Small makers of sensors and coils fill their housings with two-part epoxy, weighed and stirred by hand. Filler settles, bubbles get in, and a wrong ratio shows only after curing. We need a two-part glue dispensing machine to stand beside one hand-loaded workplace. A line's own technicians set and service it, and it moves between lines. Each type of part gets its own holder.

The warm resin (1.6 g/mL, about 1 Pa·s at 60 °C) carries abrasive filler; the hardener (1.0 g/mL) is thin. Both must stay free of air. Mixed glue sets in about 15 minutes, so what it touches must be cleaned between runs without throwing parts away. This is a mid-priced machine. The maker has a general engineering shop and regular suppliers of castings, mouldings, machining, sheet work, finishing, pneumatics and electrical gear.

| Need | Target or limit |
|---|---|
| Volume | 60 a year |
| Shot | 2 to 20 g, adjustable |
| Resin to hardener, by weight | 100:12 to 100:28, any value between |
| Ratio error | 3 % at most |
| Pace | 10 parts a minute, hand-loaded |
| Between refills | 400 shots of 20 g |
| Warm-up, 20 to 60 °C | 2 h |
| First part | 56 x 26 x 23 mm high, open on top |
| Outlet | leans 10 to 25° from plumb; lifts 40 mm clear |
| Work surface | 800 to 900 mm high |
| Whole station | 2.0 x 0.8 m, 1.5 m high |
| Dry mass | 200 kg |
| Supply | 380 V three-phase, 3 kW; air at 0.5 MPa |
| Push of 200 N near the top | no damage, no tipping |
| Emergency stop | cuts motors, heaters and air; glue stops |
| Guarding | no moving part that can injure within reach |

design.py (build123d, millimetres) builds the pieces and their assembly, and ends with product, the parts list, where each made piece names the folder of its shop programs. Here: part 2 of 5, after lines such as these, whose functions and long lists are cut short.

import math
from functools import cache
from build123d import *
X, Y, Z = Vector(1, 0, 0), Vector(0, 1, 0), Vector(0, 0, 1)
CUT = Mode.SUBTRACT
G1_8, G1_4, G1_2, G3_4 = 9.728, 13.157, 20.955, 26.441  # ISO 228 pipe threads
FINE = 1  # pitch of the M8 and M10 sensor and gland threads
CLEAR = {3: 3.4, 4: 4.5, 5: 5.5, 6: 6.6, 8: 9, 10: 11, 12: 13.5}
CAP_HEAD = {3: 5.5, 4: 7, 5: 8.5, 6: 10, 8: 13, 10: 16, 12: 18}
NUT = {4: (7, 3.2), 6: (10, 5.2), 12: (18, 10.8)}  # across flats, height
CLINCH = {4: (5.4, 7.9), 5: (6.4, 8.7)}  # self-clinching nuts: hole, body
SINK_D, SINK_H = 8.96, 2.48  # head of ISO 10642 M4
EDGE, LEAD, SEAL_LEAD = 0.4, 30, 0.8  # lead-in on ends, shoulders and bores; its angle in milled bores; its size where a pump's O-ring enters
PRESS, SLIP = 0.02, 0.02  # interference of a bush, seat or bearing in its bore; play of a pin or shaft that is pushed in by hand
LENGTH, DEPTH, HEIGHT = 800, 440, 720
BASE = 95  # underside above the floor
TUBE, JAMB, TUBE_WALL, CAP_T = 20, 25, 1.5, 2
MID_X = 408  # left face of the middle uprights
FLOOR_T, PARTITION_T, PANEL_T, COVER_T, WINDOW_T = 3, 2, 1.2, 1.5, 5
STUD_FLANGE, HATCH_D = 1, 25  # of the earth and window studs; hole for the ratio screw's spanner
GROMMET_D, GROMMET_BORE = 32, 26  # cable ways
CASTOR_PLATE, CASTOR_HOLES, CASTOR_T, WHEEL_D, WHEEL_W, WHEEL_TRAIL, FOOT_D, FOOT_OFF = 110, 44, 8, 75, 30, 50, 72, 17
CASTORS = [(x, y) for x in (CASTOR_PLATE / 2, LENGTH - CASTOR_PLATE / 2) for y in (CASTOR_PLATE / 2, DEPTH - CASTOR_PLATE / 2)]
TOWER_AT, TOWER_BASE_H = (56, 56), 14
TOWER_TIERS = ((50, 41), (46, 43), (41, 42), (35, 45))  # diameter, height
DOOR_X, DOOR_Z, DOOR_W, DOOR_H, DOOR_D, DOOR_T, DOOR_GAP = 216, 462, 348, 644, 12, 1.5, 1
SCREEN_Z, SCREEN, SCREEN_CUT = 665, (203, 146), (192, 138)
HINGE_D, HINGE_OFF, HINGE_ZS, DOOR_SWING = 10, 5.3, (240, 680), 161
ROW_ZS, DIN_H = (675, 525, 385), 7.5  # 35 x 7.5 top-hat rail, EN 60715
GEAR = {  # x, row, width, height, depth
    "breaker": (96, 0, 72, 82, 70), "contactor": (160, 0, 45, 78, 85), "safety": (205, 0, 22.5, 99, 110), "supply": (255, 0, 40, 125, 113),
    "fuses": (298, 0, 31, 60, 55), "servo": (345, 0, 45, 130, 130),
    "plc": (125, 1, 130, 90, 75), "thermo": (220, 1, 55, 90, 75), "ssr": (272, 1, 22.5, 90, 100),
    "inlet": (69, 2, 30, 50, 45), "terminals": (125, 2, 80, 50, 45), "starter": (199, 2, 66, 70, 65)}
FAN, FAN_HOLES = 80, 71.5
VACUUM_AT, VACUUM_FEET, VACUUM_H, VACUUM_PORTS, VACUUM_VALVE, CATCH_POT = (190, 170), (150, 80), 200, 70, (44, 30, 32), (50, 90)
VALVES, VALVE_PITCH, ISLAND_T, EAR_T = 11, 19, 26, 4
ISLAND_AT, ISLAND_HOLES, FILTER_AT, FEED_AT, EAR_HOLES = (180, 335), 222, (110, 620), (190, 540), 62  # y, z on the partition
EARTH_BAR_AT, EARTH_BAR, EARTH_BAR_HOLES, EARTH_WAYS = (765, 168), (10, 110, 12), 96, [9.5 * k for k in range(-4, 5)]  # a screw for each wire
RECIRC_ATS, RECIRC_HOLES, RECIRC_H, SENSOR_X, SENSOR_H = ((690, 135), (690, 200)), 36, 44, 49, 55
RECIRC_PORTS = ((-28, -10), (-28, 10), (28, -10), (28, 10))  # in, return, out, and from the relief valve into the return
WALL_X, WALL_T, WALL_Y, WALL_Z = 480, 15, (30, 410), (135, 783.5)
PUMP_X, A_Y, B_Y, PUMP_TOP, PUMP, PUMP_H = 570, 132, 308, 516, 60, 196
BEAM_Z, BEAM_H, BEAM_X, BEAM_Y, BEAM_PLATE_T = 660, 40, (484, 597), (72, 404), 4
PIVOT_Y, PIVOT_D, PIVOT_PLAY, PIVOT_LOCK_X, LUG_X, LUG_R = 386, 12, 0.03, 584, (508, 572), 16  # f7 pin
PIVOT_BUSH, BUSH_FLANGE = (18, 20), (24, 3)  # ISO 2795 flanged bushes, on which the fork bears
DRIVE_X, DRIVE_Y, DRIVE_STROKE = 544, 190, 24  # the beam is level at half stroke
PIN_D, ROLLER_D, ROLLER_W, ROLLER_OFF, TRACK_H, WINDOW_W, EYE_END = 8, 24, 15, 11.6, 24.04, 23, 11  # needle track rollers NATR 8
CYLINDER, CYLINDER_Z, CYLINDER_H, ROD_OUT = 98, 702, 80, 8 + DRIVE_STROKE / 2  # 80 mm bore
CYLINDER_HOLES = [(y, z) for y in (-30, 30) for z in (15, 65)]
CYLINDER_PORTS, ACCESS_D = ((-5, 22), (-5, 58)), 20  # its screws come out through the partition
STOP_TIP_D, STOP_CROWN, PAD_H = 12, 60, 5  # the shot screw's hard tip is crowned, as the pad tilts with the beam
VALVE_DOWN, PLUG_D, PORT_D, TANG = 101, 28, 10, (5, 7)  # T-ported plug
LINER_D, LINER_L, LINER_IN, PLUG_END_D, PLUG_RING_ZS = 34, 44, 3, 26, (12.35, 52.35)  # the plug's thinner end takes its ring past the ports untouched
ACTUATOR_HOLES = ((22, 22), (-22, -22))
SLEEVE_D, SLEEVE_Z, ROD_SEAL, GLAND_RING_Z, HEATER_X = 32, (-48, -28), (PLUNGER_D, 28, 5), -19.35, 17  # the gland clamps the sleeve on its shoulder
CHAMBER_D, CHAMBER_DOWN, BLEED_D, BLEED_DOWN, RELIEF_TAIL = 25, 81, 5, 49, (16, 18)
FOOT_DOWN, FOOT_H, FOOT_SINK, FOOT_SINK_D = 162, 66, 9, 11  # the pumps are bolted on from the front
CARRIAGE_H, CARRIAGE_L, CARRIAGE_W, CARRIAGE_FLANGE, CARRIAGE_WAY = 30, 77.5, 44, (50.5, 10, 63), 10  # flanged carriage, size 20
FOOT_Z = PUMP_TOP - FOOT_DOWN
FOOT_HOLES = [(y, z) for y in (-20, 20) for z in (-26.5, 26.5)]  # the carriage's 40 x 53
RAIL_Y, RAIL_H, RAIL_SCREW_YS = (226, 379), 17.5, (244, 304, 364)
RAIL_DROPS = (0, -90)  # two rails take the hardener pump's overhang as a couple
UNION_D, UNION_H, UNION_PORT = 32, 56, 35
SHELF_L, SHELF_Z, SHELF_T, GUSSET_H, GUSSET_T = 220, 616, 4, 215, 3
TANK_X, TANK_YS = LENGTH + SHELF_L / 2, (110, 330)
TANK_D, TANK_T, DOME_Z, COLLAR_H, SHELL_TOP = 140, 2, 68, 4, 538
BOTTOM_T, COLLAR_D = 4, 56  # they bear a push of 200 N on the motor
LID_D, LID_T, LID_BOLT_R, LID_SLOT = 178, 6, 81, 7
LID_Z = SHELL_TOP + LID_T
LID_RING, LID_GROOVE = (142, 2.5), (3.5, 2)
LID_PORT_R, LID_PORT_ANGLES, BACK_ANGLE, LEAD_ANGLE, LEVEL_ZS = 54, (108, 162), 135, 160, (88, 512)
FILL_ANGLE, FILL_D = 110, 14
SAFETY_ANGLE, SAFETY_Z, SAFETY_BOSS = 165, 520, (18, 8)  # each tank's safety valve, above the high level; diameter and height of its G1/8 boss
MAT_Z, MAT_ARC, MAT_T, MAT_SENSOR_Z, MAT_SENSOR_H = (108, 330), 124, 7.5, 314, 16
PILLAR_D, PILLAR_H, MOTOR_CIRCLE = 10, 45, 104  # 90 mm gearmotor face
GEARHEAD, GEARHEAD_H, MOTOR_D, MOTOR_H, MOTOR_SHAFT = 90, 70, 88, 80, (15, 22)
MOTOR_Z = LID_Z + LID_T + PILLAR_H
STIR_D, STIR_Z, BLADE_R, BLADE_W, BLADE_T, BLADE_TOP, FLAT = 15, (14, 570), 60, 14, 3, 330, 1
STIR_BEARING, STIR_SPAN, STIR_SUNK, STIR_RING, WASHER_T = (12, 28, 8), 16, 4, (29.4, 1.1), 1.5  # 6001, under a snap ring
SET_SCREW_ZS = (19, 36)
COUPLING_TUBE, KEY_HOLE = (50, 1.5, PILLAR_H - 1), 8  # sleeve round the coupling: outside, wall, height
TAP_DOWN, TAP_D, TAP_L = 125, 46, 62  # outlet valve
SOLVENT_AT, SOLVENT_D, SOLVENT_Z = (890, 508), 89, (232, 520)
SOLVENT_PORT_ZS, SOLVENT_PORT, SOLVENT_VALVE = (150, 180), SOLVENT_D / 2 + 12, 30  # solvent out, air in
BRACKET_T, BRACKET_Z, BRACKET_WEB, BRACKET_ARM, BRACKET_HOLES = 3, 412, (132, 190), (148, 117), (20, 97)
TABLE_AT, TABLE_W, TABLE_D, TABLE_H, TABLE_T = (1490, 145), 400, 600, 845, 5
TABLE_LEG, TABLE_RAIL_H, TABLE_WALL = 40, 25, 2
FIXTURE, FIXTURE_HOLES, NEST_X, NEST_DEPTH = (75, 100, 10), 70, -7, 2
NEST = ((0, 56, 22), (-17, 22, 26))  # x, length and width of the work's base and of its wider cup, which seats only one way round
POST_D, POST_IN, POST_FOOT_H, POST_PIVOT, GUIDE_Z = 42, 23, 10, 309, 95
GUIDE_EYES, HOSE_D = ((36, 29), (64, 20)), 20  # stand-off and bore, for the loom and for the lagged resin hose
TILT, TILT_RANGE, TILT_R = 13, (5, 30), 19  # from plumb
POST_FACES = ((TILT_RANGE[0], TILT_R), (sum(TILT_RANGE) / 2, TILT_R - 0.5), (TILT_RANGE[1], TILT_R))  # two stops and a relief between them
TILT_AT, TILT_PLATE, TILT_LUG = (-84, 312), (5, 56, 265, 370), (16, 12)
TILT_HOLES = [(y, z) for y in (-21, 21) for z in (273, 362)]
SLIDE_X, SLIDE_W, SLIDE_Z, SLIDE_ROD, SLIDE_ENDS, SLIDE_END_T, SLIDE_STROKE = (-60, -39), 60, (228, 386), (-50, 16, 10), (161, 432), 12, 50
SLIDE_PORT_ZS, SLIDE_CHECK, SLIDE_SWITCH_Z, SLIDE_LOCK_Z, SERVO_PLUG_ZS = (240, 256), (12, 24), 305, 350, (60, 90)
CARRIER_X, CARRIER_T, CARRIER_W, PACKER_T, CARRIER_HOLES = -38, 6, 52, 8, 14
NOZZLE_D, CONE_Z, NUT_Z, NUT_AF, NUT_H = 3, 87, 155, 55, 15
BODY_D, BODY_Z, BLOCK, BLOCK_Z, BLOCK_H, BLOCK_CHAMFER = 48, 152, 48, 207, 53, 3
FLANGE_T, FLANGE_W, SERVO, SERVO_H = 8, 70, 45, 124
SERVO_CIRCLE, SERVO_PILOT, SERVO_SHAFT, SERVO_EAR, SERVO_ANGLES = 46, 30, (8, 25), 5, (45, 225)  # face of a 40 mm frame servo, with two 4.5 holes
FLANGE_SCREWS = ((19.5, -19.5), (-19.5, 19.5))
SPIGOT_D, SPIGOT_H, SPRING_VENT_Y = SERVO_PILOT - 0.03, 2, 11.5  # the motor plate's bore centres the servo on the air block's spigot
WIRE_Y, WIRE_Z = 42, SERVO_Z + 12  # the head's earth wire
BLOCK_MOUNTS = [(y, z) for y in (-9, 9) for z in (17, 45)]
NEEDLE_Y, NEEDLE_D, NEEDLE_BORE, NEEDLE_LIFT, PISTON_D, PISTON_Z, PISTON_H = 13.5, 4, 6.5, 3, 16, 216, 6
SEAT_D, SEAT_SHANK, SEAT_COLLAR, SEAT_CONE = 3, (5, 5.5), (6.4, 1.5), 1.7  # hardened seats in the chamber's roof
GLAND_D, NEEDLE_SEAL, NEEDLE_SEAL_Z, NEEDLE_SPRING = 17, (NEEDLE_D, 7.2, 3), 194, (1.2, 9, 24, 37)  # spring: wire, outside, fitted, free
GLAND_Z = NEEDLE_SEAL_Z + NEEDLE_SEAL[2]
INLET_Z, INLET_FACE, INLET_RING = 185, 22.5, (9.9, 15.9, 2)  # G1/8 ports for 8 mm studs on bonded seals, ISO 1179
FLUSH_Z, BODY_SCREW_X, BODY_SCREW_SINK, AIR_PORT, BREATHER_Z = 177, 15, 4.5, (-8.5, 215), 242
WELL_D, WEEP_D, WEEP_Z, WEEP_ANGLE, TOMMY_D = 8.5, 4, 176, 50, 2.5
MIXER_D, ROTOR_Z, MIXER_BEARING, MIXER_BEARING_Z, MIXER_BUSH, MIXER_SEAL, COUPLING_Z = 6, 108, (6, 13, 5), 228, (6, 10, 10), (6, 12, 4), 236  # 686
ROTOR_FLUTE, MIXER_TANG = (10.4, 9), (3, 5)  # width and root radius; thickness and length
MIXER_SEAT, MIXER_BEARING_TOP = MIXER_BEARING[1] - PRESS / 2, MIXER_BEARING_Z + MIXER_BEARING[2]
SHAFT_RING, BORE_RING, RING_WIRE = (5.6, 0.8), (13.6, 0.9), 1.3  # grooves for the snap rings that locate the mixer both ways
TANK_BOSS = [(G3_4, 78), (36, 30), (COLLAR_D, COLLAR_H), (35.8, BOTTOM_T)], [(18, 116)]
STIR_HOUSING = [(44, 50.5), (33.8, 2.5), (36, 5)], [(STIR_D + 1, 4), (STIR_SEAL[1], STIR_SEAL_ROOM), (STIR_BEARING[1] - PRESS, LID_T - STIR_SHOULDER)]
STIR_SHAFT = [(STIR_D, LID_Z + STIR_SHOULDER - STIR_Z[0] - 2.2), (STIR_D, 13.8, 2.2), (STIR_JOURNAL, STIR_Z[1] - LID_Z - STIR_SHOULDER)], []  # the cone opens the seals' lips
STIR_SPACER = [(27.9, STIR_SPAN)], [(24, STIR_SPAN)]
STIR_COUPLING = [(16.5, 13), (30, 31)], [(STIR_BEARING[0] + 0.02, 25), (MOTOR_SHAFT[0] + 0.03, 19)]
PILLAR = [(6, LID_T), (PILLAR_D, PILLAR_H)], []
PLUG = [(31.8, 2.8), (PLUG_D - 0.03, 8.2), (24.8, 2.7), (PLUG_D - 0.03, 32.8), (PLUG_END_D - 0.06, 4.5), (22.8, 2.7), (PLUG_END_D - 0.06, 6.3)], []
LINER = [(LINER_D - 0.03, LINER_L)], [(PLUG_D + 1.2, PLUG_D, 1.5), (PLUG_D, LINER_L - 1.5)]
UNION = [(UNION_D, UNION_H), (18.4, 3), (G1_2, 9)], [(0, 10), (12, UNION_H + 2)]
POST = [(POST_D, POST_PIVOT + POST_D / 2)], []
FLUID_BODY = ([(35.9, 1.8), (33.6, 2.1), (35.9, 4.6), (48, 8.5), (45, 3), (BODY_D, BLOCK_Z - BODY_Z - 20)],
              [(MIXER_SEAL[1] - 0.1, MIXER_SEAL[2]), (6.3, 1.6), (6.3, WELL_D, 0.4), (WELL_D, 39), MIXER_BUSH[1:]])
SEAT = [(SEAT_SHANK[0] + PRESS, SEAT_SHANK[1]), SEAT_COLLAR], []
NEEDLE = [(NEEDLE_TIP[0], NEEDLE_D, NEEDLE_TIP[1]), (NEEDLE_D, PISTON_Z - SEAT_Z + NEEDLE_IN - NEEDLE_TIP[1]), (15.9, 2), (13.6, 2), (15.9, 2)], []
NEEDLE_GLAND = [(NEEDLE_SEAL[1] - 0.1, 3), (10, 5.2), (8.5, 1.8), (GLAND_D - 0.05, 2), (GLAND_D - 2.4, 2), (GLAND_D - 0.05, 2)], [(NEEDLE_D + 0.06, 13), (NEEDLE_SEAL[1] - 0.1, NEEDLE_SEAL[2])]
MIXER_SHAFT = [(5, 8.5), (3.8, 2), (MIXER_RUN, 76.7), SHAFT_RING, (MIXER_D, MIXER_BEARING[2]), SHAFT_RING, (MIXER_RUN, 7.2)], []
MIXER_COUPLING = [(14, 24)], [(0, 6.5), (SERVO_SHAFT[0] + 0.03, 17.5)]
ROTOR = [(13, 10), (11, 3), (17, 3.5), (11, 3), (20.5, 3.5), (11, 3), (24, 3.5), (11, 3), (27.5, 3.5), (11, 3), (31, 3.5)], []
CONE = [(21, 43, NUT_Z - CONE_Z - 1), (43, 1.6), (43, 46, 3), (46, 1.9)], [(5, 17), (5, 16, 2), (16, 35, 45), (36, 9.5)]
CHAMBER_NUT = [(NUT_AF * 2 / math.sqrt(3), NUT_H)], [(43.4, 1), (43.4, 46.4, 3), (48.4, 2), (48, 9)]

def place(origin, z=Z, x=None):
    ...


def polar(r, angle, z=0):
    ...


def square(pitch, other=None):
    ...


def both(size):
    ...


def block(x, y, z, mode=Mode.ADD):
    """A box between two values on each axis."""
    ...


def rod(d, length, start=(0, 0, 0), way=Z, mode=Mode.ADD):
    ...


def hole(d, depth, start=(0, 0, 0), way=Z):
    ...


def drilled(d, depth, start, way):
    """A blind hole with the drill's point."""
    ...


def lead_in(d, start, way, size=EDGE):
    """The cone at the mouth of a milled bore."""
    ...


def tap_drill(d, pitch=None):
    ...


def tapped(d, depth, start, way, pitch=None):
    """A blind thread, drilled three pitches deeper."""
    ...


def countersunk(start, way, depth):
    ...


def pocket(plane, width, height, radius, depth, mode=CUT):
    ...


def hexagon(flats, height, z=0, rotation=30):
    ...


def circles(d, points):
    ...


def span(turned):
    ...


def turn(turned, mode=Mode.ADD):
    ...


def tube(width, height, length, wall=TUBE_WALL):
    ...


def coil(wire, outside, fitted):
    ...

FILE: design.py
def make_valve_liner():
    with BuildPart() as liner:
        turn(LINER)
        hole(PORT_D, LINER_D, (-LINER_D / 2, 0, PUMP / 2 - LINER_IN), X)
        hole(PORT_D - 1, LINER_D / 2, (0, -LINER_D / 2, PUMP / 2 - LINER_IN), Y)
    return liner.part


def make_valve_plug():
    with BuildPart() as plug:
        turn(PLUG)
        hole(PORT_D, PLUG_D, (-PLUG_D / 2, 0, PUMP / 2), X)
        hole(PORT_D - 1, PLUG_D / 2, (0, PLUG_D / 2, PUMP / 2), -Y)
        pocket(Plane.XY, 16, TANG[0] + 0.1, 2.2, TANG[1] + 0.5)
    return plug.part


def make_inlet_union():
    with BuildPart() as union:
        turn(UNION)
        hole(20, 3.5, (UNION_D / 2, 0, UNION_H - UNION_PORT), -X)
        hole(G1_4, 10.5, (UNION_D / 2, 0, UNION_H - UNION_PORT), -X)
        hole(tap_drill(G1_4), UNION_D / 2 - 2, (UNION_D / 2, 0, UNION_H - UNION_PORT), -X)
    return union.part


# ---------------------------------------------------------------- tanks
def make_tank_shell():
    with BuildPart() as shell:
        with BuildSketch():
            Circle(TANK_D / 2)
            Circle(TANK_D / 2 - TANK_T, mode=CUT)
        extrude(amount=SHELL_TOP - DOME_Z)
        for z in LEVEL_ZS:
            hole(8.2, 2 * TANK_T, (TANK_D / 2, 0, z - DOME_Z), -X)
        for angle, z in ((FILL_ANGLE, LEVEL_ZS[1]), (SAFETY_ANGLE, SAFETY_Z)):
            hole(FILL_D + 0.2, 2 * TANK_T, polar(TANK_D / 2, angle - BACK_ANGLE, z - DOME_Z), polar(-1, angle - BACK_ANGLE))
    return shell.part


def make_tank_bottom():
    """From the centre of its sphere."""
    with BuildPart() as bottom:
        with BuildSketch(Plane.XZ):
            for t, mode in ((0, Mode.ADD), (BOTTOM_T, CUT)):
                with BuildSketch(mode=mode):
                    Circle(TANK_D / 2 - t)
                    Rectangle(TANK_D, DOME_Z - COLLAR_H - t, align=(Align.MIN, Align.MAX), mode=Mode.INTERSECT)
        revolve(axis=Axis.Z)
        hole(36, DOME_Z, way=-Z)
    return bottom.part


def make_tank_boss():
    with BuildPart() as boss:
        turn(TANK_BOSS)
    return boss.part


def make_tank_flange():
    middle = (LID_RING[0] + LID_RING[1]) / 2
    with BuildPart() as ring:
        with BuildSketch():
            Circle(LID_D / 2)
            Circle(TANK_D / 2 - TANK_T - 1, mode=CUT)
            with PolarLocations(LID_BOLT_R, 4, 45):
                Circle(3, mode=CUT)
        extrude(amount=LID_T)
        with BuildSketch(Plane.XY.offset(LID_T)):
            Circle(middle + LID_GROOVE[0] / 2)
            Circle(middle - LID_GROOVE[0] / 2, mode=CUT)
        extrude(amount=-LID_GROOVE[1], mode=CUT)
    return ring.part


def make_tank_lid():
    with BuildPart() as lid:
        with BuildSketch():
            Circle(LID_D / 2)
            with PolarLocations(LID_BOLT_R + 10, 4, 45):
                SlotCenterToCenter(20, LID_SLOT, mode=CUT)
            with PolarLocations(MOTOR_CIRCLE / 2, 4, 45):
                Circle(3.1, mode=CUT)
            circles(36, [(0, 0)])
            circles(G1_8, [polar(LID_PORT_R, angle) for angle in LID_PORT_ANGLES])
        extrude(amount=LID_T)
    return lid.part


def make_motor_pillar():
    with BuildPart() as pillar:
        turn(PILLAR)
        tapped(6, 13, (0, 0, span(PILLAR)), -Z)
    return pillar.part


def make_stirrer_housing():
    with BuildPart() as housing:
        turn(STIR_HOUSING)
        hole(*STIR_RING, (0, 0, span(STIR_HOUSING) - STIR_SUNK))
    return housing.part


def make_bearing_spacer():
    with BuildPart() as spacer:
        turn(STIR_SPACER)
    return spacer.part


def make_stirrer_coupling():
    """Its set screws are sunk, and it turns inside a fixed sleeve."""
    with BuildPart() as coupling:
        turn(STIR_COUPLING)
        for z in SET_SCREW_ZS:
            hole(6, STIR_COUPLING[0][1][0] / 2, (0, 0, z), X)
    return coupling.part


def make_coupling_sleeve():
    """The coupling's set screws and their key pass through its holes."""
    d, wall, high = COUPLING_TUBE
    with BuildPart() as sleeve:
        rod(d, high)
        hole(d - 2 * wall, high)
        for z in SET_SCREW_ZS:
            hole(KEY_HOLE, d / 2, (0, 0, z - STIR_SUNK), X)
    return sleeve.part


def make_stirrer_shaft():
    length = span(STIR_SHAFT)
    with BuildPart() as shaft:
        turn(STIR_SHAFT)
        block((STIR_BEARING[0] / 2 - FLAT, STIR_D), both(STIR_D), (length - 12, length), CUT)
    return shaft.part


def make_stirrer_blade():
    with BuildPart() as blade:
        with BuildSketch():
            for inset, mode in ((0, Mode.ADD), (BLADE_W, CUT)):
                with BuildSketch(mode=mode):
                    with Locations((0, DOME_Z)):
                        Circle(BLADE_R - inset)
                        Rectangle(BLADE_R - inset, BLADE_TOP - inset - DOME_Z, align=Align.MIN)
            with Locations((STIR_D / 2, STIR_Z[0])):
                Rectangle(BLADE_R, BLADE_TOP, align=Align.MIN, mode=Mode.INTERSECT)
        extrude(amount=BLADE_T)
    return blade.part


# ---------------------------------------------------------------- table
def make_table_top():
    with BuildPart() as top:
        with BuildSketch():
            RectangleRounded(TABLE_W, TABLE_D, TABLE_WALL)
            circles(CLEAR[12], [(POST_IN - TABLE_W / 2, 0)])
            circles(5, [(0, y) for y in both(FIXTURE_HOLES)])
        extrude(amount=TABLE_T)
    return top.part


def make_table_leg():
    with BuildPart() as leg:
        tube(TABLE_LEG, TABLE_LEG, TABLE_H - TABLE_T, TABLE_WALL)
    return leg.part


def make_long_table_rail():
    with BuildPart() as rail:
        tube(TABLE_LEG, TABLE_RAIL_H, TABLE_D - 2 * TABLE_LEG, TABLE_WALL)
        for d, side in ((CLEAR[12], 1), (CAP_HEAD[12] + 2, -1)):
            hole(d, TABLE_RAIL_H / 2, (TABLE_LEG / 2 - POST_IN, 0, TABLE_D / 2 - TABLE_LEG), side * Y)
    return rail.part


def make_short_table_rail():
    with BuildPart() as rail:
        tube(TABLE_LEG, TABLE_RAIL_H, TABLE_W - 2 * TABLE_LEG, TABLE_WALL)
    return rail.part


def make_fixture():
    with BuildPart() as fixture:
        block(both(FIXTURE[0]), both(FIXTURE[1]), (0, FIXTURE[2]))
        for x, length, width in NEST:
            pocket(Plane((NEST_X + x, 0, FIXTURE[2])), length + 0.4, width + 0.4, 3.2, -NEST_DEPTH)
        for y in both(FIXTURE_HOLES):
            hole(CLEAR[5], FIXTURE[2], (0, y, 0))
            hole(10, 5, (0, y, FIXTURE[2]), -Z)
    return fixture.part


def make_post_foot():
    with BuildPart() as foot:
        hexagon(POST_D, POST_FOOT_H, rotation=0)
        hole(CLEAR[12], POST_FOOT_H)
    return foot.part


def make_post():
    r = POST_D / 2
    with BuildPart() as post:
        turn(POST)
        tapped(12, 24, (0, 0, 0), Z)
        block(both(POST_D), (0, r), (POST_PIVOT - r, POST_PIVOT + r), CUT)  # half lap
        for angle, distance in POST_FACES:
            with Locations(Location((0, 0, POST_PIVOT), (0, -angle, 0))):
                block((distance, POST_D), both(POST_D), (-POST_D, POST_D), CUT)
        hole(10, r, (0, 0, POST_PIVOT), -Y)
        tapped(6, 10, polar(r, BACK_ANGLE, GUIDE_Z), polar(-1, BACK_ANGLE))
    return post.part


# ---------------------------------------------------------------- head
def make_tilt_bracket():
    """From the tilt axis."""
    thick, wide, low, high = TILT_PLATE
    with BuildPart() as bracket:
        block((TILT_R, TILT_R + thick), both(wide), (low - TILT_AT[1], high - TILT_AT[1]))
        block((-TILT_LUG[0] + 2, TILT_R), (0, TILT_LUG[1]), (-TILT_LUG[0] + 2, TILT_LUG[0] - 2))
        hole(10.3, TILT_LUG[1], way=Y)
        for y, z in TILT_HOLES:
            hole(CLEAR[4], thick, (TILT_R, y, z - TILT_AT[1]), X)
    return bracket.part


def make_head_carrier():
    """From the middle of its lower edge."""
    with BuildPart() as carrier:
        block(both(CARRIER_W), (0, SLIDE_Z[1] - SLIDE_ENDS[0]), (0, CARRIER_T))
        for y in both(CARRIER_HOLES):
            hole(5, CARRIER_T, (y, SLIDE_END_T / 2, 0))
        for y, z in BLOCK_MOUNTS:
            countersunk((y, BLOCK_Z + z - SLIDE_ENDS[0], 0), Z, CARRIER_T)
    return carrier.part


def make_head_packer():
    with BuildPart() as packer:
        with BuildSketch():
            Rectangle(BLOCK, SLIDE_Z[1] - BLOCK_Z, align=(Align.CENTER, Align.MIN))
            circles(CLEAR[4], BLOCK_MOUNTS)
        extrude(amount=PACKER_T)
        tapped(4, 8, (BLOCK / 2, WIRE_Z - BLOCK_Z, PACKER_T / 2), -X)
    return packer.part


def make_air_block():
    bore = PISTON_Z + PISTON_H - BLOCK_Z
    with BuildPart() as air:
        block(both(BLOCK), both(BLOCK), (0, BLOCK_H))
        chamfer(air.edges().filter_by(Axis.Z), BLOCK_CHAMFER)
        rod(SPIGOT_D, SPIGOT_H, (0, 0, BLOCK_H))
        chamfer(air.edges().group_by(Axis.Z)[-1], EDGE)
        hole(7, BLOCK_H)
        for d, z in ((10, MIXER_BEARING_Z - 1.5), (MIXER_SEAT, MIXER_BEARING_Z), (15, MIXER_BEARING_TOP + 2.5)):
            hole(d, BLOCK_H, (0, 0, z - BLOCK_Z))
        hole(*BORE_RING, (0, 0, MIXER_BEARING_TOP - BLOCK_Z))
        lead_in(MIXER_SEAT, (0, 0, MIXER_BEARING_TOP + 2.5 - BLOCK_Z), -Z)
        for y in both(2 * NEEDLE_Y):
            hole(GLAND_D, AIR_PORT[1] + 2.5 - BLOCK_Z, (0, y, 0))
            hole(PISTON_D, bore + NEEDLE_LIFT, (0, y, 0))
            lead_in(GLAND_D, (0, y, 0), Z)
            lead_in(PISTON_D, (0, y, AIR_PORT[1] + 2.5 - BLOCK_Z), Z)
            hole(NEEDLE_SPRING[1] + 0.5, bore + NEEDLE_SPRING[2], (0, y, 0))
        for y in both(2 * SPRING_VENT_Y):
            hole(2, BLOCK_H + SPIGOT_H, (0, y, 0))  # the motor plate's bore joins the two spring rooms
        hole(2, BLOCK / 2 - NEEDLE_Y, (0, BLOCK / 2, BREATHER_Z - BLOCK_Z), -Y)
        for x in both(2 * BODY_SCREW_X):
            hole(CLEAR[4], BLOCK_H, (x, 0, 0))
            hole(7.5, BODY_SCREW_SINK + SPIGOT_H, (x, 0, BLOCK_H + SPIGOT_H), -Z)
        for x, y in FLANGE_SCREWS:
            hole(CLEAR[3], BLOCK_H, (x, y, 0))
            hole(6, 3.5, (x, y, 0))
        for y, z in BLOCK_MOUNTS:
            tapped(4, 8, (-BLOCK / 2, y, z), X)
        hole(5, 4.5, (AIR_PORT[0], BLOCK / 2, AIR_PORT[1] - BLOCK_Z), -Y)
        drilled(tap_drill(5), BLOCK / 2 + NEEDLE_Y, (AIR_PORT[0], BLOCK / 2, AIR_PORT[1] - BLOCK_Z), -Y)
    return air.part


def make_motor_plate():
    with BuildPart() as plate:
        with BuildSketch() as outline:
            Rectangle(BLOCK, FLANGE_W)
            fillet(outline.vertices(), 8)
            circles(SERVO_PILOT, [(0, 0)])
            circles(3, FLANGE_SCREWS)
        extrude(amount=FLANGE_T)
        lead_in(SERVO_PILOT, (0, 0, FLANGE_T), -Z)
        for angle in SERVO_ANGLES:
            countersunk(polar(SERVO_CIRCLE / 2, angle), Z, FLANGE_T)
    return plate.part


def make_fluid_body():
    high = BLOCK_Z - BODY_Z
    with BuildPart() as body:
        turn(FLUID_BODY)
        for side in (-1, 1):
            top = (0, side * NEEDLE_Y, high)
            for d, z in ((SEAT_SHANK[0], BODY_Z), (NEEDLE_BORE, BODY_Z + SEAT_SHANK[1]), (NEEDLE_SEAL[1], NEEDLE_SEAL_Z), (tap_drill(10, FINE), GLAND_Z), (10, GLAND_Z + 1.5)):
                hole(d, BLOCK_Z - z, top, -Z)
            lead_in(NEEDLE_SEAL[1], (0, side * NEEDLE_Y, GLAND_Z - BODY_Z), -Z)
            port = Vector(0, side * INLET_FACE, INLET_Z - BODY_Z)
            hole(16, 3, port, side * Y)
            hole(G1_8, 7, port, -side * Y)
            hole(tap_drill(G1_8), 9, port, -side * Y)
            tapped(4, 10, (side * BODY_SCREW_X, 0, high), -Z)
        hole(2.5, FLUSH_Z - BODY_Z, polar(NEEDLE_Y, BACK_ANGLE))
        hole(WEEP_D, BODY_D / 2, (0, 0, WEEP_Z - BODY_Z), polar(1, WEEP_ANGLE))
        hole(5, 5.5, polar(BODY_D / 2, BACK_ANGLE, FLUSH_Z - BODY_Z), polar(-1, BACK_ANGLE))
        drilled(tap_drill(5), 10, polar(BODY_D / 2, BACK_ANGLE, FLUSH_Z - BODY_Z), polar(-1, BACK_ANGLE))
    return body.part


def make_valve_needle():
    with BuildPart() as needle:
        turn(NEEDLE)
    return needle.part


def make_needle_gland():
    with BuildPart() as gland:
        turn(NEEDLE_GLAND)
        for x in both(11.5):  # for a pin spanner
            drilled(1.5, 1.5, (x, 0, span(NEEDLE_GLAND)), -Z)
    return gland.part


def make_needle_spring():
    return coil(*NEEDLE_SPRING[:3])


def make_needle_seat():
    with BuildPart() as seat:
        turn(SEAT)
        hole(SEAT_D, span(SEAT))
        lead_in(SEAT_D, (0, 0, span(SEAT)), -Z, SEAT_CONE * math.tan(math.radians(LEAD)))
    return seat.part


def make_mixer_shaft():
    with BuildPart() as shaft:
        turn(MIXER_SHAFT)
        hole(TOMMY_D, MIXER_D, (-MIXER_D / 2, 0, span(MIXER_SHAFT) - MIXER_TANG[1] - COUPLING_Z + WEEP_Z), X)
        for side in (-1, 1):
            block(both(MIXER_D), (side * MIXER_TANG[0] / 2, side * MIXER_D), (span(MIXER_SHAFT) - MIXER_TANG[1], span(MIXER_SHAFT)), CUT)
    return shaft.part


def make_mixer_coupling():
    with BuildPart() as coupling:
        turn(MIXER_COUPLING)
        block(both(14), both(MIXER_TANG[0] + 0.1), (0, MIXER_TANG[1] + 0.2), CUT)
        hole(3, 7, (7, 0, 16), -X)
    return coupling.part


def make_mixer_rotor():
    width, root = ROTOR_FLUTE
    with BuildPart() as rotor:
        turn(ROTOR)
        tapped(5, 12, (0, 0, span(ROTOR)), -Z)
        with BuildSketch():
            with PolarLocations(root + 10, 4):
                SlotOverall(20, width)
        extrude(amount=span(ROTOR), mode=CUT)
    return rotor.part


def make_mixing_cone():
    with BuildPart() as cone:
        turn(CONE)
        hole(6, 10)
    return cone.part


def make_chamber_nut():
    with BuildPart() as nut:
        hexagon(NUT_AF, NUT_H, rotation=0)
        turn(CHAMBER_NUT, Mode.INTERSECT)
    return nut.part


# ---------------------------------------------------------------- standard parts
@cache
def cap_screw(d, length):
    with BuildPart() as screw:
        rod(CAP_HEAD[d], d)
        hexagon_socket(0.8 * d, d)
        rod(d, length, way=-Z)
    return screw.part


def hexagon_socket(flats, top):
    with BuildSketch(Plane.XY.offset(top)) as socket:
        RegularPolygon(flats / 2, 6, major_radius=False)
    extrude(socket.sketch, -0.55 * flats, mode=CUT)


@cache
def button_screw(d, length):
    head, high = (1.9 if d < 6 else 1.75) * d, 0.55 * d
    with BuildPart() as screw:
        with BuildSketch(Plane.XZ):
            with BuildLine():
                Polyline((0.38 * d, high), (0, high), (0, -length), (d / 2, -length), (d / 2, 0), (head / 2, 0), (head / 2, 0.08 * d))
                RadiusArc((head / 2, 0.08 * d), (0.38 * d, high), -d)
            make_face()
        revolve(axis=Axis.Z)
        hexagon_socket(0.6 * d, high)
    return screw.part


@cache
def tapping_screw():
    with BuildPart() as screw:
        with BuildSketch(Plane.XZ):
            Polygon((0, -9.5), (0.4, -9.5), (2.1, -6.1), (2.1, 0), (4, 0), (4, 2), (2.6, 3.5), (0, 3.5), align=None)
        revolve(axis=Axis.Z)
        for across in ((4, 0.8), (0.8, 4)):
            block(*map(both, across), (1.6, 3.5), CUT)
    return screw.part


@cache
def sunk_screw(length):
    with BuildPart() as screw:
        Cone(2, SINK_D / 2, SINK_H, align=(Align.CENTER, Align.CENTER, Align.MAX))
        rod(4, length, way=-Z)
        hexagon_socket(2.5, 0)
    return screw.part


@cache
def pin(d, length, way=1):
    with BuildPart() as plain:
        rod(d, length, way=way * Z)
    return plain.part


@cache
def ring(bore, outside, width):
    with BuildPart() as plain:
        rod(outside, width)
        hole(bore, width)
    return plain.part


@cache
def nut(d, flats, height):
    with BuildPart() as plain:
        hexagon(flats, height)
        hole(d, height)
    return plain.part


@cache
def make_flanged_stud():
    with BuildPart() as stud:
        rod(10, STUD_FLANGE, way=-Z)
        rod(4, 10, way=-Z)
    return stud.part


@cache
def clinch_nut(d):
    with BuildPart() as clinch:
        rod(CLINCH[d][1], 2)
        rod(CLINCH[d][0], 0.9, way=-Z)
        hole(d, 2.9, (0, 0, -0.9))
    return clinch.part


@cache
def make_pivot_bush():
    with BuildPart() as bush:
        rod(PIVOT_BUSH[0] + PRESS, PIVOT_BUSH[1] - BUSH_FLANGE[1])
        rod(*BUSH_FLANGE, way=-Z)
        hole(PIVOT_D, PIVOT_BUSH[1], (0, 0, -BUSH_FLANGE[1]))
    return bush.part


@cache
def pull_dowel(d, length, thread):
    with BuildPart() as dowel:
        rod(d, length)
        chamfer(dowel.edges().filter_by(GeomType.CIRCLE), EDGE)
        hole(thread, 10, (0, 0, length), -Z)
    return dowel.part


@cache
def snap_ring(bore, slot, wide=RING_WIRE):
    with BuildPart() as split:
        rod(bore + 2 * wide, slot - 0.1)
        hole(bore, slot)
        block(both(2), (0, bore), (0, slot), CUT)
    return split.part


def make_hole_plug():
    with BuildPart() as plug:
        with BuildSketch(Plane.XZ):
            r = HATCH_D / 2
            Polygon((0, 0), (r - 1.3, 0), (r - 1.3, -9.5), (r - 0.6, -9.5), (r + 0.4, -PANEL_T - 0.05), (r - 0.05, -PANEL_T - 0.05), (r - 0.05, 0), (r + 2.5, 0), (r + 2.5, 1.5), (0, 1.5), align=None)
        revolve(axis=Axis.Z)
        with PolarLocations(0, 6):
            block((0, HATCH_D), both(1.5), (-9.5, 0), CUT)
    return plug.part


def make_lock_nut():
    with BuildPart() as lock:
        hexagon(*NUT[12])
        rod(16.4, 14.4)
        hole(12, 14.4)
    return lock.part


@cache
def o_ring(bore, cord):
    with BuildPart() as plain:
        Torus((bore + cord) / 2, cord / 2)
    return plain.part


@cache
def lip_seal(bore, outside, width, flare=0.07):
    """Its two lips look down, and flare by a share of the wall."""
    r0, r1 = bore / 2, outside / 2
    bite, lip = flare * (r1 - r0), 0.3 * (r1 - r0)
    with BuildPart() as seal:
        with BuildSketch(Plane.XZ):
            Polygon((r0 - bite, 0), (r0 - bite + lip, 0), (r0 + lip, width / 2), (r1 - lip, width / 2), (r1 + bite - lip, 0), (r1 + bite, 0),
                    (r1, width / 2), (r1, width), (r0 + 0.1, width), (r0 + 0.1, width / 2), align=None)
        revolve(axis=Axis.Z)
    return seal.part


@cache
def make_track_roller():
    with BuildPart() as roller:
        rod(ROLLER_D, ROLLER_W - 1, (0, 0, 0.5))
        chamfer(roller.edges().filter_by(GeomType.CIRCLE), EDGE)
        rod(19, ROLLER_W)
        hole(PIN_D, ROLLER_W)
    return roller.part


def inner_ring(bore, outside, width):
    return ring(bore, bore + 0.32 * (outside - bore), width)


def outer_ring(bore, outside, width):
    return ring(bore + 0.32 * (outside - bore) + 0.1, outside, width)


@cache
def make_grommet():
    with BuildPart() as grommet:
        rod(GROMMET_D, PARTITION_T)
        rod(GROMMET_D + 4, 2, way=-Z)
        rod(GROMMET_D + 4, 2, (0, 0, PARTITION_T))
        hole(GROMMET_BORE, 6, (0, 0, -2))
    return grommet.part


@cache
def fitting(thread, length, flats, high, bore, reach=0):
    """A hose fitting on its port's face; with reach an elbow that looks along X."""
    with BuildPart() as body:
        rod(thread, length, way=-Z)
        hexagon(flats, high / 3)
        rod(flats - 2, high + (flats / 2 - 1 if reach else 0))
        if reach:
            rod(flats - 2.4, reach, (0, 0, high), X)
            hole(bore - 0.2, reach, (0, 0, high), X)
        hole(bore, length + high + (bore / 2 if reach else 0), (0, 0, -length))
    return body.part


ELBOW_G1_4, ELBOW_G1_8, ELBOW_M5 = (G1_4, 9, 17, 14, 8, 24), (G1_8, 4, 13, 15.5, 5.5, 16), (5, 4, 9, 9, 2.5, 12)
NIPPLE_G1_4, FLUSH_VALVE, LEVEL_ELBOW = (G1_4, 6, 17, 22, 9), (5, 4.5, 8, 14, 2.5), (8, 2, 13, 18, 5.5, 14)
FILL_COUPLING, POT_CHECK = (FILL_D, 2, 22, 36, 10), (5, 4.5, 10, 22, 2.5)
HEAD_FITTINGS = (G1_8, 8, 14, 22, 5.5), (G1_8, 8, 14, 13.5, 5.5, 16)  # a straight nipple for the resin, an elbow for the hardener


# ---------------------------------------------------------------- bought units
def make_castor_plate():
    with BuildPart() as plate:
        pocket(Plane.XY, CASTOR_PLATE, CASTOR_PLATE, 4, -CASTOR_T, Mode.ADD)
        for x, y in square(CASTOR_HOLES):
            hole(8, CASTOR_T, (x, y, 0), -Z)
        rod(50, 10, way=-Z)
        rod(16, 25, way=-Z)
    return plate.part

def make_castor_fork():
    axle = (WHEEL_TRAIL, 0, WHEEL_D / 2 - BASE)
    with BuildPart() as fork:
        rod(FOOT_D, 62, (-FOOT_OFF, 0, -10), -Z)
        rod(FOOT_D - 2, 7, (-FOOT_OFF, 0, -73), -Z)  # the levelling foot, wound up
        rod(20, 2, (-FOOT_OFF, 0, -71.5), -Z)
        with BuildSketch(Plane.XZ) as side:
            Polygon((0, -10), (0, -72), (WHEEL_TRAIL + 12, -72), (WHEEL_TRAIL + 12, -10), align=None)
            fillet(side.vertices().group_by(Axis.X)[-1], 8)
        extrude(amount=WHEEL_W / 2 + 5, both=True)
        hole(WHEEL_D + 6, WHEEL_W + 2, Vector(axle) - Y * (WHEEL_W / 2 + 1), Y)
        rod(10, WHEEL_W + 14, Vector(axle) - Y * (WHEEL_W / 2 + 7), Y)
        hole(16.1, 16, (0, 0, -10), -Z)
    return fork.part


def make_castor_wheel():
    with BuildPart() as wheel:
        Cylinder(WHEEL_D / 2, WHEEL_W)
        fillet(wheel.edges().filter_by(GeomType.CIRCLE), 6)
        for side in (-1, 1):
            hole(WHEEL_D - 26, 4, (0, 0, side * WHEEL_W / 2), -side * Z)
        Cylinder(10, WHEEL_W + 1.6)
        Cylinder(5.05, WHEEL_W + 2, mode=CUT)
    return wheel.part


def make_support_foot():
    with BuildPart() as foot:
        rod(45, 10)
        hexagon(14, 8, 10)
        rod(12, BASE + 10)
    return foot.part


def make_hinge_pin_half():
    with BuildPart() as half:
        rod(HINGE_D, 25, way=-Z)
        block(both(3), (0, HINGE_OFF), (-25, 0))
        rod(5, 16)
    return half.part


def make_hinge_socket_half():
    with BuildPart() as half:
        rod(HINGE_D, 25)
        block((0, HINGE_OFF), both(3), (0, 25))
        hole(5.1, 17)
    return half.part


def make_screen():
    with BuildPart() as screen:
        block(both(SCREEN[0]), both(SCREEN[1]), (0, 8))
        chamfer(screen.edges().group_by(Axis.Z)[-1], 5)
        block(both(154), both(87), (7.7, 8), CUT)
        block(both(SCREEN_CUT[0] - 1), both(SCREEN_CUT[1] - 1), (-30, 0))
    return screen.part


def make_screen_clamp():
    with BuildPart() as frame:
        block(both(SCREEN[0]), both(SCREEN[1]), (-DOOR_T - 6, -DOOR_T))
        block(both(SCREEN_CUT[0] - 1), both(SCREEN_CUT[1] - 1), (-30, 0), CUT)
    return frame.part


def make_button_body():
    with BuildPart() as body:
        pocket(Plane.XY, 24, 22, 2, 9, Mode.ADD)
        block(both(18), both(16), (5, 9), CUT)
        rod(16, 12, way=-Z)
        rod(14, 30, way=-Z)
    return body.part


def make_button_cap():
    with BuildPart() as cap:
        pocket(Plane.XY.offset(5), 17.8, 15.8, 1.5, 6, Mode.ADD)
    return cap.part


def make_stop_body():
    with BuildPart() as body:
        rod(29.5, 11)
        rod(22, 13, way=-Z)
        hole(16.1, 12, (0, 0, 11), -Z)
    return body.part


def make_stop_head():
    with BuildPart() as head:
        rod(38, 11, (0, 0, 17))
        fillet(head.edges().group_by(Axis.Z)[-1], 5)
        rod(16, 12, (0, 0, 5))
    return head.part


def switch_block(width, height, depth):
    """Screws onto a 22 mm stem behind the panel."""
    with BuildPart() as contacts:
        rod(29, 8, way=-Z)
        pocket(Plane.XY.offset(-8), width, height, 2, 8 - depth, Mode.ADD)
        hole(22, 14, way=-Z)
    return contacts.part


def make_switch_handle():
    with BuildPart() as handle:
        pocket(Plane.XY, 64, 64, 5, 6, Mode.ADD)
        rod(44, 16)
        pocket(Plane.XY, 12, 50, 4, 30, Mode.ADD)
        rod(22, 13, way=-Z)
    return handle.part


@cache
def bulkhead(thread, flats, out, inside, bore):
    with BuildPart() as body:
        hexagon(flats, 5)
        rod(flats - 3, out)
        rod(thread, inside, way=-Z)
        hole(bore, out + inside, (0, 0, -inside))
    return body.part


def make_tower_base():
    with BuildPart() as base:
        rod(72, 8)
        rod(62, TOWER_BASE_H)
        rod(22, 14, way=-Z)
    return base.part


def tower_tier(k):
    with BuildPart() as tier:
        rod(*TOWER_TIERS[k])
        chamfer(tier.edges().group_by(Axis.Z)[-1], 4 if k == 3 else 1.5)
    return tier.part


def make_vent():
    with BuildPart() as vent:
        rod(10, 43)
        chamfer(vent.edges().group_by(Axis.Z)[-1], 1.5)
        rod(8, 30, way=-Z)
    return vent.part


def make_fan():
    with BuildPart() as fan:
        pocket(Plane.XY, FAN, FAN, 4, 25, Mode.ADD)
        hole(FAN - 4, 25)
        rod(32, 22, (0, 0, 2))
        with PolarLocations(0, 3):
            block((0, FAN / 2 - 1), both(5), (21, 24))
        for x, y in square(FAN_HOLES):
            hole(CLEAR[4], 25, (x, y, 0))
    return fan.part


@cache
def din_rail(length):
    with BuildPart() as rail:
        block(both(length), both(27), (-DIN_H, 0))
        block(both(length), both(35), (-1, 0))
        block(both(length), both(25), (1 - DIN_H, 0), CUT)
        for x in both(length - 30):
            hole(CLEAR[4], 1, (x, 0, -DIN_H))
    return rail.part


@cache
def din_unit(name):
    """Control gear that snaps on the rail, with a row of screw terminals above and below."""
    width, height, depth = GEAR[name][2:]
    with BuildPart() as unit:
        block(both(width), both(height), (0, depth - 14))
        block(both(width), both(height - 30), (0, depth))
        block(both(width - 8), both(height / 4), (depth - 1, depth), CUT)
        for side in (-1, 1):
            block(both(width), (side * 17.6, side * 19), (-3, 0))
            block(both(width), (side * 17, side * 19), (-3, -1.05))
        with Locations((0, 0, depth - 14)):
            with GridLocations(11, height - 15, int(width // 11), 2):
                Cylinder(2.5, 6, mode=CUT)
    return unit.part


def make_vacuum_pump():
    with BuildPart() as pump:
        for x, y in square(*VACUUM_FEET):
            rod(24, 22, (x, y, 0))
            hole(6, 10, (x, y, 0))
        block(both(180), both(104), (20, 26))
        rod(100, 200, (-100, 0, 72), X)
        for x in both(130):
            pocket(Plane((x, 0, 90)), 66, 80, 10, 70, Mode.ADD)
        block(both(130), both(40), (160, VACUUM_H))  # manifold
        for x in both(VACUUM_PORTS):
            hole(G1_4, 11, (x, 0, VACUUM_H), -Z)
        rod(40, 26, (0, -20, 180), -Y)  # gauge
        rod(10, 20, (90, 0, 145), X)  # exhaust
    return pump.part


def make_vacuum_valve():
    with BuildPart() as valve:
        pocket(Plane.XY, *VACUUM_VALVE[:2], 3, VACUUM_VALVE[2], Mode.ADD)
        rod(G1_4, 9, way=-Z)
        hole(G1_4, 11, (0, 0, VACUUM_VALVE[2]), -Z)
    return valve.part


def make_catch_pot():
    with BuildPart() as pot:
        rod(*CATCH_POT)
        fillet(pot.edges().filter_by(GeomType.CIRCLE), 6)
        rod(G1_4, 9, way=-Z)
    return pot.part


def make_valve_island():
    with BuildPart() as island:
        block(both(ISLAND_HOLES + 16), both(70), (0, ISLAND_T))
        with GridLocations(VALVE_PITCH, 0, VALVES, 1):
            block(both(18), (-35, 25), (ISLAND_T, 54))
            block(both(16), (25, 55), (30, 56))
        rod(16, 20, (0, -15, 54))  # the head slide's regulator
        for x in both(ISLAND_HOLES):
            hole(CLEAR[5], ISLAND_T, (x, 0, 0))
    return island.part


def regulator():
    """Body, gauge and mounting ears."""
    block(both(50), both(44), (0, 50))
    rod(40, 22, (0, 0, 50))
    block(both(EAR_HOLES + 12), both(14), (0, EAR_T))
    for x in both(EAR_HOLES):
        hole(CLEAR[5], EAR_T, (x, 0, 0))


def make_air_filter():
    with BuildPart() as unit:
        regulator()
        rod(40, 75, (0, -22, 27), -Y)
        rod(32, 48, (0, 22, 27), Y)
        block((-47, -25), (8, 22), (16, 38))  # the dump valve's coil
    return unit.part


def make_feed_regulator():
    with BuildPart() as unit:
        regulator()
        rod(36, 50, (0, -22, 27), -Y)  # dryer
        rod(26, 36, (-8, 22, 27), Y)
        rod(12, 26, (15, 22, 27), Y)  # safety valve
    return unit.part


def make_earth_bar():
    with BuildPart() as bar:
        block(both(EARTH_BAR[0]), both(EARTH_BAR[1]), (0, EARTH_BAR[2]))
        for y in EARTH_WAYS:
            hole(4, 8, (0, y, EARTH_BAR[2]), -Z)
            rod(6, 3, (-EARTH_BAR[0] / 2, y, 7), -X)
        for y in both(EARTH_BAR_HOLES):
            hole(5, EARTH_BAR[2], (0, y, 0))
    return bar.part


def make_recirculation_valve():
    with BuildPart() as valve:
        block((-36, SENSOR_X + 11), both(40), (0, RECIRC_H))
        hole(G1_4, 12, (SENSOR_X, 0, RECIRC_H), -Z)
        rod(38, 84)
        for x in both(RECIRC_HOLES):
            hole(5, 12, (x, 0, 0))
        for x, y in RECIRC_PORTS:
            rod(14, 58, (x, y, 0))
    return valve.part


def make_pressure_sensor():
    with BuildPart() as sensor:
        rod(G1_4, 10, way=-Z)
        hexagon(19, 8)
        rod(18, SENSOR_H - 12)
        rod(12, SENSOR_H)
    return sensor.part


def make_relief_valve():
    """A quarter turn of its knob lifts it off its seat, to bleed the pump."""
    with BuildPart() as valve:
        rod(G1_8, 8, way=-Z)
        hexagon(17, 7)
        rod(16, 26)
        rod(8, 34)
        rod(15, 7, (0, 0, 28))
        rod(9, RELIEF_TAIL[1], (0, 0, RELIEF_TAIL[0]), X)
        hole(BLEED_D, 14, (0, 0, -8))
    return valve.part


def make_cylinder_body():
    with BuildPart() as body:
        pocket(Plane.XY, CYLINDER, CYLINDER, 10, CYLINDER_H, Mode.ADD)
        hole(25.1, 52)
        for y, z in CYLINDER_HOLES:
            hole(10, 18, (-CYLINDER / 2, y, z), X)
        for x, z in CYLINDER_PORTS:
            hole(G1_4, 11, (x, CYLINDER / 2, z), -Y)
    return body.part


def make_cylinder_rod():
    with BuildPart() as piston:
        rod(25, 52 + ROD_OUT - DRIVE_STROKE / 2, (0, 0, -ROD_OUT))
        hole(16, 20, (0, 0, -ROD_OUT))
    return piston.part


def make_stroke_sensor():
    with BuildPart() as sensor:
        block(both(10), (0, 12), both(56))
    return sensor.part


def make_actuator_case():
    with BuildPart() as case:
        pocket(Plane.XY, 54, 54, 4, 6, Mode.ADD)
        rod(48, 50)
        block((20, 30), both(16), (38, 48))  # end switches
        for z in (16, 30):
            rod(8, 30, (0, 0, z), X)
        hole(10.1, 20)
        for x, y in ACTUATOR_HOLES:
            hole(CLEAR[4], 6, (x, y, 0))
    return case.part


def make_actuator_shaft():
    with BuildPart() as shaft:
        rod(10, 20)
        block(both(8.5), both(TANG[0]), (-TANG[1], 0))
    return shaft.part


def make_ratio_rail():
    with BuildPart() as rail:
        block((0, RAIL_H), [y - B_Y for y in RAIL_Y], both(20))
        for side in (-1, 1):
            block((9, 14), both(200), (side * 8, side * 10), CUT)
        for y in RAIL_SCREW_YS:
            hole(6, 10, (0, y - B_Y, 0), X)
    return rail.part


def make_ratio_carriage():
    with BuildPart() as carriage:
        block((4.6, CARRIAGE_H - 0.5), both(CARRIAGE_L), both(CARRIAGE_W))
        block((CARRIAGE_H - CARRIAGE_FLANGE[1], CARRIAGE_H), both(CARRIAGE_FLANGE[0]), both(CARRIAGE_FLANGE[2]))
        block((0, RAIL_H + 0.05), both(CARRIAGE_L), both(20.1), CUT)
        for side in (-1, 1):
            block((9.05, 13.95), both(CARRIAGE_L), (side * 8.05, side * 11))
        for y, z in FOOT_HOLES:
            hole(6, CARRIAGE_FLANGE[1], (CARRIAGE_H, y, z), -X)
    return carriage.part


def make_stop_pad():
    with BuildPart() as pad:
        hexagon(17, PAD_H, -PAD_H)
        rod(8, 8)
    return pad.part


def make_pump_heater():
    with BuildPart() as heater:
        rod(8.7, 50)
        rod(G1_8, 7)
        hexagon(13, 8, -8)
    return heater.part


def make_gearmotor():
    with BuildPart() as motor:
        pocket(Plane.XY, GEARHEAD, GEARHEAD, 5, GEARHEAD_H, Mode.ADD)
        rod(MOTOR_D, MOTOR_H, (0, 0, GEARHEAD_H))
        fillet(motor.edges().group_by(Axis.Z)[-1], 11)
        hole(MOTOR_SHAFT[0] + 0.1, 30)
        for angle in range(45, 360, 90):
            hole(CLEAR[6], GEARHEAD_H, polar(MOTOR_CIRCLE / 2, angle))
            hole(11, 6, polar(MOTOR_CIRCLE / 2, angle, GEARHEAD_H), -Z)
        rod(14, 12, polar(MOTOR_D / 2 - 2, LEAD_ANGLE, GEARHEAD_H + 26), polar(1, LEAD_ANGLE))  # lead outlet
    return motor.part


def motor_shaft(d, out, inside):
    with BuildPart() as shaft:
        rod(d, out + inside, (0, 0, -out))
        block((d / 2 - FLAT, d), both(d), (-out, -4), CUT)
    return shaft.part


def make_heater_mat():
    lead = LEAD_ANGLE - BACK_ANGLE + MAT_ARC / 2
    with BuildPart() as mat:
        with BuildSketch(Plane.XZ):
            with Locations((TANK_D / 2, MAT_Z[0])):
                Rectangle(MAT_T, MAT_Z[1] - MAT_Z[0], align=Align.MIN)
        revolve(axis=Axis.Z, revolution_arc=MAT_ARC)
        rod(26, MAT_SENSOR_H - 1, polar(TANK_D / 2 + 1, lead, MAT_SENSOR_Z), polar(1, lead))  # sensor, cut-out and lead
    return mat.part


def make_level_switch():
    """Clips on a level elbow, and looks through the tube beyond it."""
    flats, high, reach = LEVEL_ELBOW[2], LEVEL_ELBOW[3], LEVEL_ELBOW[5]
    with BuildPart() as switch:
        block((7, 34), both(18), (high - 7, high + 12))
        hole(flats - 2.4, reach, (0, 0, high), X)
        hole(8.2, 34, (0, 0, high), X)
        block((7, 34), both(6), (0, high), CUT)
    return switch.part


def make_safety_valve_boss():
    with BuildPart() as boss:
        rod(*SAFETY_BOSS)
        rod(FILL_D, TANK_T, way=-Z)
        hole(G1_8, SAFETY_BOSS[1] + TANK_T, (0, 0, -TANK_T))
    return boss.part


def make_safety_valve():
    """Its ring lifts it off its seat, to vent the tank before the lid comes off."""
    with BuildPart() as valve:
        rod(G1_8, 7, way=-Z)
        hexagon(14, 7)
        rod(12, 19)
        rod(4, 24)
        with Locations((-9, 0, 22)):
            Torus(9, 0.8)
        hole(5, 14, (0, 0, -7))
        hole(4, 12, (0, -6, 13), Y)  # blow-off holes
    return valve.part


def make_outlet_valve():
    """From the ball's centre; the outlet looks along Y."""
    with BuildPart() as body:
        Cylinder(TAP_D / 2, TAP_L)
        chamfer(body.edges().group_by(Axis.Z)[0], 5)
        rod(20, 35, way=Y)
        rod(16, 30, way=X)
        Sphere(14.1, mode=CUT)
        hole(16, TAP_L / 2)
        hole(G3_4, 14, (0, 0, TAP_L / 2), -Z)
        hole(12, 35, way=Y)
        hole(8.1, 30, way=X)
    return body.part


def make_outlet_handle():
    with BuildPart() as handle:
        Sphere(14)
        hole(12, 15)
        hole(11.8, 15, way=Y)
        Sphere(6.5, mode=CUT)
        rod(8, 26, (9, 0, 0), X)
        block((31, 34), both(14), (-10, 8))
        block((31, 44), both(14), (-12, -9))
        pocket(Plane((41, 0, -31), Y, X), 18, 44, 8, 5, Mode.ADD)
    return handle.part


def make_solvent_pot():
    with BuildPart() as pot:
        rod(SOLVENT_D, SOLVENT_Z[1] - SOLVENT_Z[0] + SOLVENT_D / 2)
        fillet(pot.edges().group_by(Axis.Z)[-1], SOLVENT_D / 2 - 4)
        back = DEPTH - TUBE + BRACKET_WEB[0] + BRACKET_T - SOLVENT_AT[1]
        for z in BRACKET_HOLES:
            rod(18, back, (0, 0, BRACKET_Z + z - SOLVENT_Z[0]), Y)
            hole(6, 12, (0, back, BRACKET_Z + z - SOLVENT_Z[0]), -Y)
        rod(26, SOLVENT_D / 2 + 14, (0, 0, SOLVENT_Z[1] - SOLVENT_Z[0] - 15), -X)  # filler plug
        for z, d in zip(SOLVENT_PORT_ZS, (G1_8, 5)):
            rod(16, SOLVENT_PORT, (0, 0, z), -Y)
            hole(d, 9, (0, -SOLVENT_PORT, z), Y)
    return pot.part


def make_solvent_valve():
    with BuildPart() as valve:
        pocket(Plane.XY, SOLVENT_VALVE, SOLVENT_VALVE, 4, SOLVENT_VALVE, Mode.ADD)
        rod(G1_8, 8, way=-Z)
    return valve.part


def make_hose_guide():
    end = GUIDE_EYES[1][0] + GUIDE_EYES[1][1] / 2
    with BuildPart() as guide:
        rod(6, 8, way=-Z)
        rod(9, 20)
        block(both(10), both(8), (end, end + 13))  # the lugs, and the screw that draws them together
        rod(6, 11, (0, -4, end + 8), Y)
        for out, bore in GUIDE_EYES:
            rod(bore + 8, 10, (-5, 0, out), X)
        for out, bore in GUIDE_EYES:
            hole(bore, 10, (-5, 0, out), X)
    return guide.part


def make_wire_clamp():
    out = WIRE_Y - BLOCK / 2
    with BuildPart() as clamp:
        rod(4, 6, way=-Z)
        rod(6, out)
        rod(8, 7, (-3.5, 0, out), X)
        hole(3, 7, (-3.5, 0, out), X)
    return clamp.part


def make_slide_housing():
    with BuildPart() as housing:
        pocket(Plane((sum(SLIDE_X) / 2, 0, SLIDE_Z[0])), SLIDE_X[1] - SLIDE_X[0], SLIDE_W, 2, SLIDE_Z[1] - SLIDE_Z[0], Mode.ADD)
        for y in both(2 * SLIDE_ROD[1]):
            hole(SLIDE_ROD[2] + 0.06, SLIDE_Z[1], (SLIDE_ROD[0], y, 0))
        for y, z in TILT_HOLES:
            hole(4, 6, (SLIDE_X[0], y, z), X)
        rod(8, 8, (SLIDE_ROD[0], SLIDE_W / 2, SLIDE_PORT_ZS[0]), Y)
        hole(5, 5, (SLIDE_ROD[0], SLIDE_W / 2, SLIDE_PORT_ZS[1]), -Y)
        rod(14, 12, (SLIDE_ROD[0], SLIDE_W / 2, SLIDE_LOCK_Z), Y)  # end lock: a sprung pin that only air withdraws
        block([SLIDE_ROD[0] + x for x in both(6)], (SLIDE_W / 2, SLIDE_W / 2 + 5), [SLIDE_SWITCH_Z + z for z in both(24)])  # end switches
    return housing.part


def make_slide_check_valve():
    with BuildPart() as valve:
        rod(5, 4, way=-Z)
        hexagon(SLIDE_CHECK[0], 5)
        rod(*SLIDE_CHECK)
    return valve.part


def make_slide_rods():
    with BuildPart() as rods:
        for z in SLIDE_ENDS:
            pocket(Plane((CARRIER_X - 10, 0, z)), 20, SLIDE_W + 6, 4, SLIDE_END_T, Mode.ADD)
            for y in both(SLIDE_W - 7):  # the screws that clamp the rods
                hole(6, 1.5, (CARRIER_X, y, z + SLIDE_END_T / 2), -X)
        for y in both(2 * SLIDE_ROD[1]):
            rod(SLIDE_ROD[2], SLIDE_ENDS[1] - SLIDE_ENDS[0], (SLIDE_ROD[0], y, SLIDE_ENDS[0]))
        for y in both(CARRIER_HOLES):
            hole(CLEAR[5], 20, (CARRIER_X, y, SLIDE_ENDS[0] + SLIDE_END_T / 2), -X)
    return rods.part


def make_servo():
    with BuildPart() as servo:
        block(both(SERVO), both(SERVO), (0, SERVO_H))
        chamfer(servo.edges().filter_by(Axis.Z) + servo.edges().group_by(Axis.Z)[-1], 2.5)
        rod(SERVO_PILOT - 0.03, 2.5, way=-Z)
        hole(SERVO_SHAFT[0] + 0.1, 32.5, (0, 0, -2.5))
        for angle in SERVO_ANGLES:
            hole(CLEAR[4], SERVO_EAR, polar(SERVO_CIRCLE / 2, angle))
            with Locations(Location(polar(SERVO_CIRCLE / 2, angle, SERVO_EAR), angle - 45)):  # the recess's wall keeps the nut from turning
                block((-NUT[4][0] / 2 - 0.15, 10), (-NUT[4][0] / 2 - 0.7, 10), (0, 9), CUT)
        for z in SERVO_PLUG_ZS:  # power and encoder plugs
            block((-18, -4), (SERVO / 2, SERVO / 2 + 16), (z - 8, z + 8))
    return servo.part


def make_nozzle():
    with BuildPart() as nozzle:
        rod(NOZZLE_D, CONE_Z)
        hexagon(7, 3, CONE_Z - 3)
        rod(6, 8, (0, 0, CONE_Z))
        hole(2.4, CONE_Z + 8)
    return nozzle.part


def make_workpiece():
    """A sensor housing, open at the top for potting."""
    with BuildPart() as work:
        for (x, length, width), high in zip(NEST, (4, 23)):
            pocket(Plane((x, 0, 0)), length, width, 3.2, high, Mode.ADD)
        pocket(Plane((10, 0, 0)), 36, 18, 2, 18, Mode.ADD)
        pocket(Plane((x, 0, high)), length - 4, width - 4, 2, 4 - high)
    return work.part


# ---------------------------------------------------------------- where the units stand
FLOOR_Z = BASE + FLOOR_T
WINDOW_X = (MID_X + LENGTH) / 2
TANKS = [Pos(TANK_X, y, SHELF_Z) for y in TANK_YS]
LIDS = [tank * Pos(0, 0, LID_Z) for tank in TANKS]
MOTORS = [tank * Pos(0, 0, MOTOR_Z) for tank in TANKS]
TAPS = [tank * Pos(0, 0, -TAP_DOWN) * Rot(0, 0, turn_by) for tank, turn_by in zip(TANKS, (0, 180))]
PUMPS = [Pos(PUMP_X, y, PUMP_TOP) for y in (A_Y, B_Y)]
PLUGS = [pump * place((-PUMP / 2, 0, -VALVE_DOWN), X, side * Z) for pump, side in zip(PUMPS, (1, -1))]
ACTUATORS = [pump * place((-PUMP / 2, 0, -VALVE_DOWN), -X, Z) for pump in PUMPS]
PUMP_OUTLETS = [pump * place((0, side * PUMP / 2, -VALVE_DOWN), side * Y, X) for pump, side in zip(PUMPS, (1, -1))]
PUMP_INLETS = [pump * place((UNION_D / 2 - 3.5, 0, -PUMP_H - UNION_PORT), X, Z) for pump in PUMPS]
PINS = [Vector(PUMP_X, A_Y, BEAM_Z), Vector(PUMP_X, B_Y, BEAM_Z), Vector(DRIVE_X, DRIVE_Y, BEAM_Z)]
CYLINDER_AT = Pos(DRIVE_X, DRIVE_Y, CYLINDER_Z)
CYLINDER_ELBOWS = [CYLINDER_AT * place((x, CYLINDER / 2, z), Y, -X) for x, z in CYLINDER_PORTS]
STROKE_SENSOR = CYLINDER_AT * Pos(26, CYLINDER / 2, CYLINDER_H / 2)
RELIEFS = [pump * place((PUMP / 2, 0, -BLEED_DOWN), X, -Z) for pump in PUMPS]
RAILS = [Pos(WALL_X, B_Y, FOOT_Z + drop) for drop in RAIL_DROPS]
SADDLE_SCREWS = [place((PUMP_X - PUMP / 2, B_Y + y, FOOT_Z + RAIL_DROPS[1] + z), X) for y, z in FOOT_HOLES]
SENSORS = [Pos(x + SENSOR_X, y, FLOOR_Z + RECIRC_H) for x, y in RECIRC_ATS]
SOLVENT_OUT, SOLVENT_AIR = (place((SOLVENT_AT[0], SOLVENT_AT[1] - SOLVENT_PORT, SOLVENT_Z[0] + z), -Y, X) for z in SOLVENT_PORT_ZS)
HEATER = PUMPS[0] * place((HEATER_X, PUMP / 2, -FOOT_DOWN), -Y, X)
WALL_BACK = WALL_X - WALL_T
VACUUM_TOPS = [Pos(VACUUM_AT[0] + x, VACUUM_AT[1], FLOOR_Z + VACUUM_H) for x in both(VACUUM_PORTS)]
CASTOR_ATS = [Pos(x, y, BASE) * Rot(0, 0, 180 * (x < LENGTH / 2)) for x, y in CASTORS]
